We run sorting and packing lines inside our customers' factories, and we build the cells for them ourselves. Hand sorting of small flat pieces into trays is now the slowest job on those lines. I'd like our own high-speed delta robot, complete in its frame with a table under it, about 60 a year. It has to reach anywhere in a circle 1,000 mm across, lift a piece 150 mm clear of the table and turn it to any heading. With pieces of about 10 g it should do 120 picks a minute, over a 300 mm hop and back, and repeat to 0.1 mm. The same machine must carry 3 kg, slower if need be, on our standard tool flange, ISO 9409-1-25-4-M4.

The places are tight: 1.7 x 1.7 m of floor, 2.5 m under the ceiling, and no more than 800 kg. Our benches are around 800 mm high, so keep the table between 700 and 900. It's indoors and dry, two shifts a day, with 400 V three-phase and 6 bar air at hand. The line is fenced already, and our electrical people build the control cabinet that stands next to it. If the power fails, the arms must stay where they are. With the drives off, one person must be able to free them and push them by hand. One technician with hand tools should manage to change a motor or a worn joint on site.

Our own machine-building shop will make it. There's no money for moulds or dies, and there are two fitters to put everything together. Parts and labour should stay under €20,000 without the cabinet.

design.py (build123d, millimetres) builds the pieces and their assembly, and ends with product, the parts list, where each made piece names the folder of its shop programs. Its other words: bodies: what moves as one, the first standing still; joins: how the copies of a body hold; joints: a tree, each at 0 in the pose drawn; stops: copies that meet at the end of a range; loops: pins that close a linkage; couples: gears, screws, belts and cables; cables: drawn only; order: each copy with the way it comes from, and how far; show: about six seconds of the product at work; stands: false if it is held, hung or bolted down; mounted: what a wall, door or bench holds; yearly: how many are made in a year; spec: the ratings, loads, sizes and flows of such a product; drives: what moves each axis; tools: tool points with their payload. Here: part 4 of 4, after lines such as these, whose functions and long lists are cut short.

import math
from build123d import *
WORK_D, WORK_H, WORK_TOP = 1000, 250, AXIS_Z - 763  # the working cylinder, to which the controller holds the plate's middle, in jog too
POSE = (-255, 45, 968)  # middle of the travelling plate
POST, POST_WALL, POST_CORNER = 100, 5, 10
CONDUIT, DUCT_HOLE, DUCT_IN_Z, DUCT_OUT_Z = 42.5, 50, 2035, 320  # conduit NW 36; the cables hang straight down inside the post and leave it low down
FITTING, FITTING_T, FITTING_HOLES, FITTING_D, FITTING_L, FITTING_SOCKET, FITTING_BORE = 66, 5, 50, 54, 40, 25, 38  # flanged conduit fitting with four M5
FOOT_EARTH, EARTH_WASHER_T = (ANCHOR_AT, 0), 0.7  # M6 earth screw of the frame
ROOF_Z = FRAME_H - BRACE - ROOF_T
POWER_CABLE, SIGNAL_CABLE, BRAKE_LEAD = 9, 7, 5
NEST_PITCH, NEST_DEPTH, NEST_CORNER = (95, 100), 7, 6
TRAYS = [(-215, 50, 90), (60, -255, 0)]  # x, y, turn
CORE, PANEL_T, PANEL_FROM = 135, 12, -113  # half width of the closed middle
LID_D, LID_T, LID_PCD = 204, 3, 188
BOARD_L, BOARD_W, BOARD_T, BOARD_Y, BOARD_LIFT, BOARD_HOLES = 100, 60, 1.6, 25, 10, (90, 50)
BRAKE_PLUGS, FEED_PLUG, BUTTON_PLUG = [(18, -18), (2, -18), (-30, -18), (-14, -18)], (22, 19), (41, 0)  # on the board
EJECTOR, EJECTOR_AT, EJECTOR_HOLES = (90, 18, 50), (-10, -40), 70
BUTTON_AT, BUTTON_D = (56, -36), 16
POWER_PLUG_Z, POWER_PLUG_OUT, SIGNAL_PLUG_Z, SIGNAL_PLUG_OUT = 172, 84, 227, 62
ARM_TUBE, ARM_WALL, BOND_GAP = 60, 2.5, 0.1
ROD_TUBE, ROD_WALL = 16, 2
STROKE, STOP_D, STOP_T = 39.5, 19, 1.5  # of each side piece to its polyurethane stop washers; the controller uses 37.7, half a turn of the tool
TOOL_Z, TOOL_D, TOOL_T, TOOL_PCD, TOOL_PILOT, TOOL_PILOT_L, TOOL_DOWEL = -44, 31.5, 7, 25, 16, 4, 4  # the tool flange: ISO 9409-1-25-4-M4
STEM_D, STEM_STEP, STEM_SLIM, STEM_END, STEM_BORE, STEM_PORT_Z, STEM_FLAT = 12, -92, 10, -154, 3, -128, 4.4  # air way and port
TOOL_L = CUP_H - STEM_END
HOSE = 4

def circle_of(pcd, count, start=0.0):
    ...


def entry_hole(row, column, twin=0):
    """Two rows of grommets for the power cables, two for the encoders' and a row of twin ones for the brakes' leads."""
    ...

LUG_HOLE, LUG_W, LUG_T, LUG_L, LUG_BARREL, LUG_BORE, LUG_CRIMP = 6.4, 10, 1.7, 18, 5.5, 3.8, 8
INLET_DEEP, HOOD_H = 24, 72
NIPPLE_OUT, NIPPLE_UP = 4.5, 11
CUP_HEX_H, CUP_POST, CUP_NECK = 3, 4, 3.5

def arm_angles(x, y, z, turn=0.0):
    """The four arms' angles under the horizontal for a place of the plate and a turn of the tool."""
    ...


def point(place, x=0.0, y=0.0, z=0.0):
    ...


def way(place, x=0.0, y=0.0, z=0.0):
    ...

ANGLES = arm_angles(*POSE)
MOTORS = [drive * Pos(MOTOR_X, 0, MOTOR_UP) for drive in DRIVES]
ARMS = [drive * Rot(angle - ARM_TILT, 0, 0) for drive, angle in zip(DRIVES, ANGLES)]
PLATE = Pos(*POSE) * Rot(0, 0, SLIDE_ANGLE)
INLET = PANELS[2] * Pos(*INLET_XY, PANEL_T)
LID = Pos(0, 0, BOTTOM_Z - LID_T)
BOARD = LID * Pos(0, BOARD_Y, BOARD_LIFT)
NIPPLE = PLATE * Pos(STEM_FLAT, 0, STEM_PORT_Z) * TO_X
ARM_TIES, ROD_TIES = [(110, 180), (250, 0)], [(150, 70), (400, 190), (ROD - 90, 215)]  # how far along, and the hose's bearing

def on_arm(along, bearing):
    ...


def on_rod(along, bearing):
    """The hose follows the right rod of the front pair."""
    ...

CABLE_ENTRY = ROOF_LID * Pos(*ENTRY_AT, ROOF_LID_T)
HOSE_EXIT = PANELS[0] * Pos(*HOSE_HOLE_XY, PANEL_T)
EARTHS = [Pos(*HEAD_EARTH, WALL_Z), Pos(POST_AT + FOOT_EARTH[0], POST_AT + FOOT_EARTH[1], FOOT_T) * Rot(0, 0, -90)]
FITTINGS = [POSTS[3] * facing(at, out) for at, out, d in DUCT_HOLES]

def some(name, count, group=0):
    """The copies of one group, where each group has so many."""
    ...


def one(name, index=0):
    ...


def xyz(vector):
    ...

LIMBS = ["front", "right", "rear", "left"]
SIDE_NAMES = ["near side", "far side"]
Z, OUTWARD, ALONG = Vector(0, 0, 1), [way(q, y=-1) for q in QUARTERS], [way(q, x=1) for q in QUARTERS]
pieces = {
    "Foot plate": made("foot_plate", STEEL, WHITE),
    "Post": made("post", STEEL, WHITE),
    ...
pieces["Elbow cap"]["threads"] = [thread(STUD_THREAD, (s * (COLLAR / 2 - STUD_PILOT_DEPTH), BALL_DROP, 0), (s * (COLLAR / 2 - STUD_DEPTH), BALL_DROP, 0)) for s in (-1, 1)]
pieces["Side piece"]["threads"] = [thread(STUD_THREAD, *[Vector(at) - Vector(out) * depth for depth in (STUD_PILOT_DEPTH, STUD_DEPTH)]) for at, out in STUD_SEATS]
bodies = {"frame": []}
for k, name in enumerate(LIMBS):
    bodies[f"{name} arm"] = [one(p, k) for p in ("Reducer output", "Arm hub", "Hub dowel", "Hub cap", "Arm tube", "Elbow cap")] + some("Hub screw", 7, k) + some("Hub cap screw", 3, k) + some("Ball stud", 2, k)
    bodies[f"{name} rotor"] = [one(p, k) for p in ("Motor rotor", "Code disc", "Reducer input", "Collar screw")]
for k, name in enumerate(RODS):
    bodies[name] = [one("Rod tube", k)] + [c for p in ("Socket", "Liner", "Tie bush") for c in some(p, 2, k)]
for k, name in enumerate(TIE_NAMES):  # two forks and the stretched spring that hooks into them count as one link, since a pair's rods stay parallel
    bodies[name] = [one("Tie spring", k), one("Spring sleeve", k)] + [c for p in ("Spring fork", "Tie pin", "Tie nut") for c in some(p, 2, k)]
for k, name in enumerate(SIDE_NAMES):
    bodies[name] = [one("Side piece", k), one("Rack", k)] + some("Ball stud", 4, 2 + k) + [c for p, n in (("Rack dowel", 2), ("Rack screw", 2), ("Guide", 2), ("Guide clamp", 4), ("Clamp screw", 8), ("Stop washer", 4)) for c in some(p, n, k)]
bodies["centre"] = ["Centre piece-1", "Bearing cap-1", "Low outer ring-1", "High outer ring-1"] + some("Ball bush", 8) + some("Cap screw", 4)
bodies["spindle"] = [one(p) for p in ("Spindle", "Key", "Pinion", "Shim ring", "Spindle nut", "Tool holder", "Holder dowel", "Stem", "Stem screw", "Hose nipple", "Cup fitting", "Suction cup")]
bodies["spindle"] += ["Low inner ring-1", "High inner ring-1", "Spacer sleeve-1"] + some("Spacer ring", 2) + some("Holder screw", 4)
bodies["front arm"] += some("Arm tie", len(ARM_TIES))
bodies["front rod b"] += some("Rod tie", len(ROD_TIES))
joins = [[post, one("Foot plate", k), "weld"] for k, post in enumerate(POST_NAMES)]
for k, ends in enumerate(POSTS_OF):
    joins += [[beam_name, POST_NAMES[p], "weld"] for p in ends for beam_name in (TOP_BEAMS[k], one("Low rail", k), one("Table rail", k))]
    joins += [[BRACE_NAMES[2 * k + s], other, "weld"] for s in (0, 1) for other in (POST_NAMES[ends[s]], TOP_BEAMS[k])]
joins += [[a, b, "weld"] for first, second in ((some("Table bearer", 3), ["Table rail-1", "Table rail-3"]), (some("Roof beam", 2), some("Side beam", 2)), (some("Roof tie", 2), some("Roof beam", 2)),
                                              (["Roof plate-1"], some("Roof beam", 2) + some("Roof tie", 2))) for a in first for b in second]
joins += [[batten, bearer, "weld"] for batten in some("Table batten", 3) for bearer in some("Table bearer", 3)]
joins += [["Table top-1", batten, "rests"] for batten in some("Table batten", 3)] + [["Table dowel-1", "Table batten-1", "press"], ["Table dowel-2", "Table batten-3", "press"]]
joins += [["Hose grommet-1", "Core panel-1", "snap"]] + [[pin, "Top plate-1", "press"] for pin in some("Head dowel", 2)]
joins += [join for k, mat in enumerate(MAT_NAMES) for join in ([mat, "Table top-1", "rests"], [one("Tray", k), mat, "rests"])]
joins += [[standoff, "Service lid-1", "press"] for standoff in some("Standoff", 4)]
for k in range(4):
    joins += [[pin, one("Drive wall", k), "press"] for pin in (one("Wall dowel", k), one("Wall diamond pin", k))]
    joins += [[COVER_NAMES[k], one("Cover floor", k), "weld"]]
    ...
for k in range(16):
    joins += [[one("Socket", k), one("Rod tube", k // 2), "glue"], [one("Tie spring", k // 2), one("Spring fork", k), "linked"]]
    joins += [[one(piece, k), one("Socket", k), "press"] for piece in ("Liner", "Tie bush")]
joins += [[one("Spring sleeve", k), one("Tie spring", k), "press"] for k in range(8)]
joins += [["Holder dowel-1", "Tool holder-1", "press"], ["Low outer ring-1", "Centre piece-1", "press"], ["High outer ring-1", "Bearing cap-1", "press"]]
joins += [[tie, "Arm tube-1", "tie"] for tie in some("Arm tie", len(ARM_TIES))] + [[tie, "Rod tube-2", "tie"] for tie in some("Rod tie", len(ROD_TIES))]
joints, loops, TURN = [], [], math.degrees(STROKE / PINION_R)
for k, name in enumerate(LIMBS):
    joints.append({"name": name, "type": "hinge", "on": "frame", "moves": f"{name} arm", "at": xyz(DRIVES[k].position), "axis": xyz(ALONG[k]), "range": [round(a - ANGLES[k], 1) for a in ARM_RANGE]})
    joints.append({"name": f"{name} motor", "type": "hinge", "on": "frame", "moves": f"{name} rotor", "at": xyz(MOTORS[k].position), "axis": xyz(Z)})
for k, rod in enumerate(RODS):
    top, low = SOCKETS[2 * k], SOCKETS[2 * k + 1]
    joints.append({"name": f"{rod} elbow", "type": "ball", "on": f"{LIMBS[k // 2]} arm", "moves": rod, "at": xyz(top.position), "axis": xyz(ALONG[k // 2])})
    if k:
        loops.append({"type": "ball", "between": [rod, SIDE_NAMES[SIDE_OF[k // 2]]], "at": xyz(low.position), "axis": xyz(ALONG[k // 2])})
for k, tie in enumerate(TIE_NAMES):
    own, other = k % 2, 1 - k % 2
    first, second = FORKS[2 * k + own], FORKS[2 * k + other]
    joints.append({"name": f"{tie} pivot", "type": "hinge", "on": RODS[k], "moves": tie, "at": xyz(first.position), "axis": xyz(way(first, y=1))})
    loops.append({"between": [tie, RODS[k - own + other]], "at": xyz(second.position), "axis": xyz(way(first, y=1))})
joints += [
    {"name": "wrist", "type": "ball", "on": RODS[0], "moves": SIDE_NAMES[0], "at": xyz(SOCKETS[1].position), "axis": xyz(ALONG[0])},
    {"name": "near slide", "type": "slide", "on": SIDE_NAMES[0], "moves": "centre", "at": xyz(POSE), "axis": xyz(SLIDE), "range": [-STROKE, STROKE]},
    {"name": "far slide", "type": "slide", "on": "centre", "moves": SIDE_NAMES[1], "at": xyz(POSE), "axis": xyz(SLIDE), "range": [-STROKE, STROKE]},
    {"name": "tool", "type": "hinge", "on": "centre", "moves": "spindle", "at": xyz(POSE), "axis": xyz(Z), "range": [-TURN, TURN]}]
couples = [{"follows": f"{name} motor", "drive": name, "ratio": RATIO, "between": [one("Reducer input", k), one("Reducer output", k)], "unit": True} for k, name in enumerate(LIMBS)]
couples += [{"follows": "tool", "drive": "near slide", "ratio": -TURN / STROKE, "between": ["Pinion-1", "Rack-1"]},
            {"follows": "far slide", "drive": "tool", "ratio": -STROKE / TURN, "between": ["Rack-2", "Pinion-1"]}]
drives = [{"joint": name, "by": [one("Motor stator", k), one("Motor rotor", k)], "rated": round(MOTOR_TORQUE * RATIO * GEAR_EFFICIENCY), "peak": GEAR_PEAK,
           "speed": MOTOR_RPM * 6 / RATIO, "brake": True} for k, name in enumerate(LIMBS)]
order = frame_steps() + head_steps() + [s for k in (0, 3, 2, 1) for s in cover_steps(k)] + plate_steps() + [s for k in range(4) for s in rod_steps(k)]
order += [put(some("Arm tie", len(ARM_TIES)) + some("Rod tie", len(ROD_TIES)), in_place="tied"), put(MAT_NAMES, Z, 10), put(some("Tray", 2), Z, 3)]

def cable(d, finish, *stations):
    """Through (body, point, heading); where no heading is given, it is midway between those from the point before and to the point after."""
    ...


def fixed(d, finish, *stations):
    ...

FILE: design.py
def over_roof(k, out, up, hole, *via):
    """From a plug of a motor to where the cable goes down into its grommet."""
    plug, heading = point(MOTORS[k], 0, out, up), way(MOTORS[k], y=1)
    corner, above = plug + heading * CABLE_BEND, Vector(hole.X, hole.Y, plug.Z)
    bends = [corner, *[Vector(x, y, plug.Z) for x, y in via], above]
    leave, arrive = (bends[1] - corner).normalized(), (above - bends[-2]).normalized()
    return [(plug, heading), (corner + leave * CABLE_BEND, leave), *[(bend,) for bend in bends[1:-1]], (above - arrive * CABLE_BEND, arrive), (above - Z * CABLE_BEND, -Z)]


def motor_cable(k, d, finish, out, up, first_row):
    """The cables reach the inlet in two columns of nested bends."""
    row = first_row + (k in (0, 3))
    pin, hole = point(INLET, *INLET_PINS[row][k > 1], -INLET_BACK), point(CABLE_ENTRY, *entry_hole(row, k < 2))
    return fixed(d, finish, *over_roof(k, out, up, hole), ((hole.X, hole.Y, pin.Z + pin.Y - hole.Y), -Z), (pin, OUTWARD[2]))


def brake_lead(k):
    plug, hole = point(BOARD, *BRAKE_PLUGS[k], BOARD_T), point(CABLE_ENTRY, *entry_hole(4, k < 2, -1 if k in (1, 2) else 1))
    loop = [((plug.X, y, z), heading) for y, z, heading in SERVICE_LOOP]
    return fixed(BRAKE_LEAD, "grey plastic", *over_roof(k, POWER_PLUG_OUT, POWER_PLUG_Z + 8, hole, *[(125, 20)] * (k == 1)), ((hole.X, hole.Y, ROOF_Z), -Z), *loop, (plug + Z * 45, -Z), (plug, -Z))


def hose_at(place, r):
    return point(place, x=r), way(place, z=1)


def lug_end(earth):
    return point(earth, LUG_L, 0, EARTH_WASHER_T + LUG_BARREL / 2), way(earth, x=1)


CABLE_BEND, INLET_BACK = 45, PANEL_T + 6
INLET_PINS = [[(-8, y), (8, y)] for y in (32, 18, 5, -6, -18, -31)]
FEED_PIN, VALVE_PIN, AIR_PIN, EARTH_PIN = (point(INLET, *INLET_PINS[row][column], -INLET_BACK) for row, column in ((4, 1), (4, 0), (5, 0), (5, 1)))

VACUUM_PORT, VALVE_PLUG, AIR_PORT = (point(LID * Pos(*EJECTOR_AT, LID_T + EJECTOR[2]), x, 0, z) for x, z in ((22 - EJECTOR[0] / 2, 10), (0, 7), (EJECTOR[0] / 2 - 22, 10)))
SERVICE_LOOP = [(-70, 2020, -Z), (-10, 1982, (0, 1, 0)), (65, 1950, -Z)]  # every lead to the service lid lets it down by 80, to reach the plugs
ELBOW_LOOP = [(300, 35, 41), (335, 90, 46), (345, 150, 48), (325, 210, 54)]  # along the arm, bearing, radius
ELBOW_BOW, ELBOW_BOW_OUT = (95, 45), 90  # along the rod, bearing; behind the elbow, the slack for its widest opening with the rods leaning
HOSE_BOW = [(58, -166, -5), (35, -142, -72), (15, -50, -85)]  # from the plate's middle: the slack for the slide and the tool's half turns
ARM_HOSE, ROD_HOSE = ((d + HOSE) / 2 + 0.3 for d in (ARM_TUBE, ROD_TUBE))
HOOD_MOUTH, DUCT_IN, DUCT_OUT, POST_BEND = point(INLET, z=HOOD_H), FITTINGS[0].position, FITTINGS[1].position, 55
RIGHT, BACK = OUTWARD[1], OUTWARD[2]
CONDUIT_WAY = [(HOOD_MOUTH, BACK), (HOOD_MOUTH + Vector(175, 225, -12), Vector(10, 1, 0).normalized()), (DUCT_IN + Vector(-160, -200, -70), Vector(5, 1, 2).normalized()), (point(FITTINGS[0], z=FITTING_L - FITTING_SOCKET), BACK)]
POST_WAY = [(DUCT_IN + BACK * POST_WALL, BACK, Z), (DUCT_IN + BACK * (POST_WALL + POST_BEND) - Z * POST_BEND, -Z, BACK), (DUCT_OUT - RIGHT * (POST_WALL + POST_BEND) + Z * POST_BEND, -Z, BACK),
            (DUCT_OUT - RIGHT * POST_WALL, RIGHT, BACK), (point(FITTINGS[1], z=FITTING_L), RIGHT, BACK)]
POWER_SHEATH, SIGNAL_SHEATH, EARTH_WIRE, AIR_TUBE = "#e8761c plastic", "#2f7d46 plastic", "#a9c23f plastic", "#3b7fd0 plastic"
HARNESS = [(POWER_CABLE, POWER_SHEATH, at) for at in circle_of(13, 4, 45)] + [(SIGNAL_CABLE, SIGNAL_SHEATH, at) for at in circle_of(23, 4)]
HARNESS += [(d, finish, at) for (d, finish), at in zip(((7, "grey plastic"), (5, "grey plastic"), (6, AIR_TUBE), (5, EARTH_WIRE)), circle_of(29, 4, 45))]


def harness_cable(d, finish, at):
    """From the hood through the conduit and down the post, in its place in the bundle. The harness is drawn in from above by its free ends, and clamped in both fittings."""
    stations = [(place, heading, heading.cross(Z).cross(heading).normalized()) for place, heading in CONDUIT_WAY] + POST_WAY
    return fixed(d, finish, *[(place + heading.cross(up) * at[0] + up * at[1], heading) for place, heading, up in stations])


# Supply rails, all from the control cabinet through the conduit and the inlet:
# - 400 V three-phase, from one fused servo amplifier for each motor, 6 A rated and 13 A peak.
# - 24 V DC, 0.8 A, from each amplifier's own monitored brake output: it opens its brake only once its motor holds, and drops it at servo-off or at any fault.
# - 24 V DC, 3.2 A, for the release button, from a key switch in the cabinet that is on only with the amplifiers off; a 5 A fuse on the brake board, which carries no other voltage.
# - 24 V, 0.05 A, from an output of the controller for the ejector's valve. 5 V, 0.15 A, from each amplifier to its encoder. Air, 6 bar.
# Emergency stop, category 1: the amplifiers brake the arms at peak torque; 0.1 s later the cabinet's safety relay takes their torque off on two channels,
# and cuts the supply of their brake outputs by two force-guided contacts in series. A 36 V suppressor on each coil lets its current die in 25 ms.
# Each motor: a screened 4 x 1.5 cable (orange, with the earth) and a screened encoder cable (green) from the inlet, a 2 x 0.75 brake lead (grey) from the brake board.
# Brake board: a 6 x 0.75 lead from the inlet with the four brake outputs, the key switch's 24 V and 0 V, and a lead to the release button, which frees the arms by hand.
# Ejector: a 4-core lead for its valve and vacuum switch and a 6 mm air tube from the inlet; the green vacuum hose follows the front limb to the stem.
# Earth: one 6 mm2 wire from the inlet to the head's own screw, and one from the cabinet to the frame's.
cables = [motor_cable(k, POWER_CABLE, POWER_SHEATH, POWER_PLUG_OUT, POWER_PLUG_Z - 6, 0) for k in range(4)]
cables += [motor_cable(k, SIGNAL_CABLE, SIGNAL_SHEATH, SIGNAL_PLUG_OUT, SIGNAL_PLUG_Z, 2) for k in range(4)]
cables += [brake_lead(k) for k in range(4)]
cables += [
    fixed(7, "grey plastic", (FEED_PIN, OUTWARD[0]), (FEED_PIN + Vector(6, -85, 9), (0, -1, 0)), (FEED_PIN + Vector(-15, -118, -12), (-1, 0, -1)), (point(BOARD, FEED_PLUG[0] + 5, 4, 50), (-0.3, 1, -0.8)),
          (point(BOARD, *FEED_PLUG, BOARD_T), -Z)),
    fixed(4, "grey plastic", (point(LID, *BUTTON_AT, 28), Z), (point(LID, BUTTON_AT[0] - 8, BUTTON_AT[1] + 30, 58),), (point(BOARD, *BUTTON_PLUG, 18), -Z), (point(BOARD, *BUTTON_PLUG, BOARD_T), -Z)),
    fixed(5, "grey plastic", (VALVE_PIN, OUTWARD[0]), (VALVE_PIN + Vector(12, -125, 4),), (VALVE_PLUG + Vector(45, -12, 58), (-1, 0, 0)), (VALVE_PLUG, -Z)),
    fixed(6, AIR_TUBE, (AIR_PIN, OUTWARD[0]), (AIR_PIN + Vector(18, -115, -4),), (AIR_PORT + Vector(38, -8, 34), (-1, 0, 0)), (AIR_PORT, -Z)),
    fixed(5, EARTH_WIRE, (EARTH_PIN, OUTWARD[0]), (EARTH_PIN + Vector(0, -25, -28), -Z), (lug_end(EARTHS[0])[0] + Vector(18, 0, 0), OUTWARD[3]), (lug_end(EARTHS[0])[0], OUTWARD[3])),
    fixed(5, EARTH_WIRE, lug_end(EARTHS[1]), (point(EARTHS[1], 65, 0, 50), Z), (DUCT_OUT + Vector(15, -20, -75), Z), (point(FITTINGS[1], z=FITTING_L + 10) - Z * 31, RIGHT)),
    cable(HOSE, "#3f9c88 plastic", ("frame", VACUUM_PORT, Z), ("frame", VACUUM_PORT + Vector(-14, -22, 45), (-1, -2, 0)), ("frame", point(HOSE_EXIT, z=-22), OUTWARD[0]), ("frame", point(HOSE_EXIT, z=6), OUTWARD[0]),
          ("front arm", point(ARMS[0], -72, 5, 12), way(ARMS[0], y=-1, z=0.3)), ("front arm", *hose_at(on_arm(*ARM_TIES[0]), ARM_HOSE)),
          *[("front arm", point(on_arm(along, bearing), x=ARM_HOSE + 5)) for along, bearing in ((150, 215), (180, 270), (210, 325))], ("front arm", *hose_at(on_arm(*ARM_TIES[1]), ARM_HOSE)),
          *[("front arm", point(on_arm(along, bearing), x=r)) for along, bearing, r in ELBOW_LOOP],
          ("front rod b", point(on_rod(*ELBOW_BOW), x=ELBOW_BOW_OUT)), ("front rod b", *hose_at(on_rod(*ROD_TIES[0]), ROD_HOSE)), ("front rod b", point(on_rod(275, 130), x=ROD_HOSE + 6)),
          *[("front rod b", *hose_at(on_rod(*tie), ROD_HOSE)) for tie in ROD_TIES[1:]], *[(body, Vector(POSE) + at) for body, at in zip((SIDE_NAMES[0], SIDE_NAMES[0], "centre"), HOSE_BOW)],
          ("spindle", point(NIPPLE, -NIPPLE_UP, 0, NIPPLE_OUT), way(NIPPLE, 1, 0, -0.4))),
    fixed(CONDUIT, "black rubber", *CONDUIT_WAY), *[harness_cable(*entry) for entry in HARNESS]]


def travel(places, steps=6):
    show = []
    for start, (*end, seconds) in zip([(*POSE, 0)] + places, places):
        assert math.hypot(*end[:2]) <= WORK_D / 2 and 0 <= WORK_TOP - end[2] <= WORK_H, "outside the working cylinder"
        count = steps if math.dist(start[:3], end[:3]) > 150 else 2
        for t in ((n + 1) / count for n in range(count)):
            share = t ** 3 * (10 - 15 * t + 6 * t * t)
            angles = arm_angles(*(a + share * (b - a) for a, b in zip(start, end)))
            show.append({"move": {name: round(angle - drawn, 3) for name, angle, drawn in zip(LIMBS, angles, ANGLES)}, "seconds": round(seconds / count, 3), "steady": True})
    return show


PICK, PLACE, LIFTED = POSE[:2], (TRAYS[1][0] + NEST_PITCH[0], TRAYS[1][1] + NEST_PITCH[1] / 2), 1080
product = {
    "name": "Four-arm high-speed parallel robot",
    "yearly": 60,
    "pieces": pieces, "bodies": bodies, "joins": joins, "joints": joints, "loops": loops, "couples": couples, "drives": drives, "cables": cables, "order": order,
    "stops": [{"joint": slide, "at": end * STROKE, "between": [one("Stop washer", 4 * k + (end > 0)), "Centre piece-1"]} for k, slide in enumerate(("near slide", "far slide")) for end in (-1, 1)],
    # The payload is the tool flange's rating, with its centre as low as the cup. The controller allows 5 g with 3 kg, and 15 g with the light stem and cup that are fitted, which lift 13 grams then.
    "tools": [{"on": "Spindle-1", "at": xyz(point(PLATE, z=-TOOL_L)), "payload_kg": 3}],
    "show": travel([(*PICK, LIFTED, 0, 0.4), (*PLACE, LIFTED, 90, 0.8), (*PLACE, POSE[2], 90, 0.4), (*PLACE, LIFTED, 90, 0.4), (380, 280, 1130, -150, 1.1), (-330, 330, 1000, 0, 0.9), (-250, -380, 1100, 150, 1),
                    (*PICK, LIFTED, 0, 0.7), (*POSE, 0, 0.4)]),
    "mounted": some("Foot plate", 4), "stands": False,
    # Volts and watts are those of the four motors; the brake board and the valve have their own 24 V
    "spec": {"grams": 690000, "volts": 400, "watts": 8000, "mates": [["Spindle-1", f"PCD {TOOL_PCD}"]],
             "loads": [{"on": "Stem-1", "newtons": 150, "way": [1, 0, 0], "at": xyz(point(PLATE, z=STEM_END))}, {"on": "Spindle-1", "newtons": 300, "way": [1, 0, 0], "at": xyz(point(PLATE, z=-TOOL_L))}],
             "flows": [{"of": "air", "bar": 0.6, "in": xyz(point(NIPPLE, 1 - NIPPLE_UP, 0, NIPPLE_OUT)), "out": xyz(point(PLATE, z=STEM_END - CUP_HEX_H)), "bore": 1}]},
}
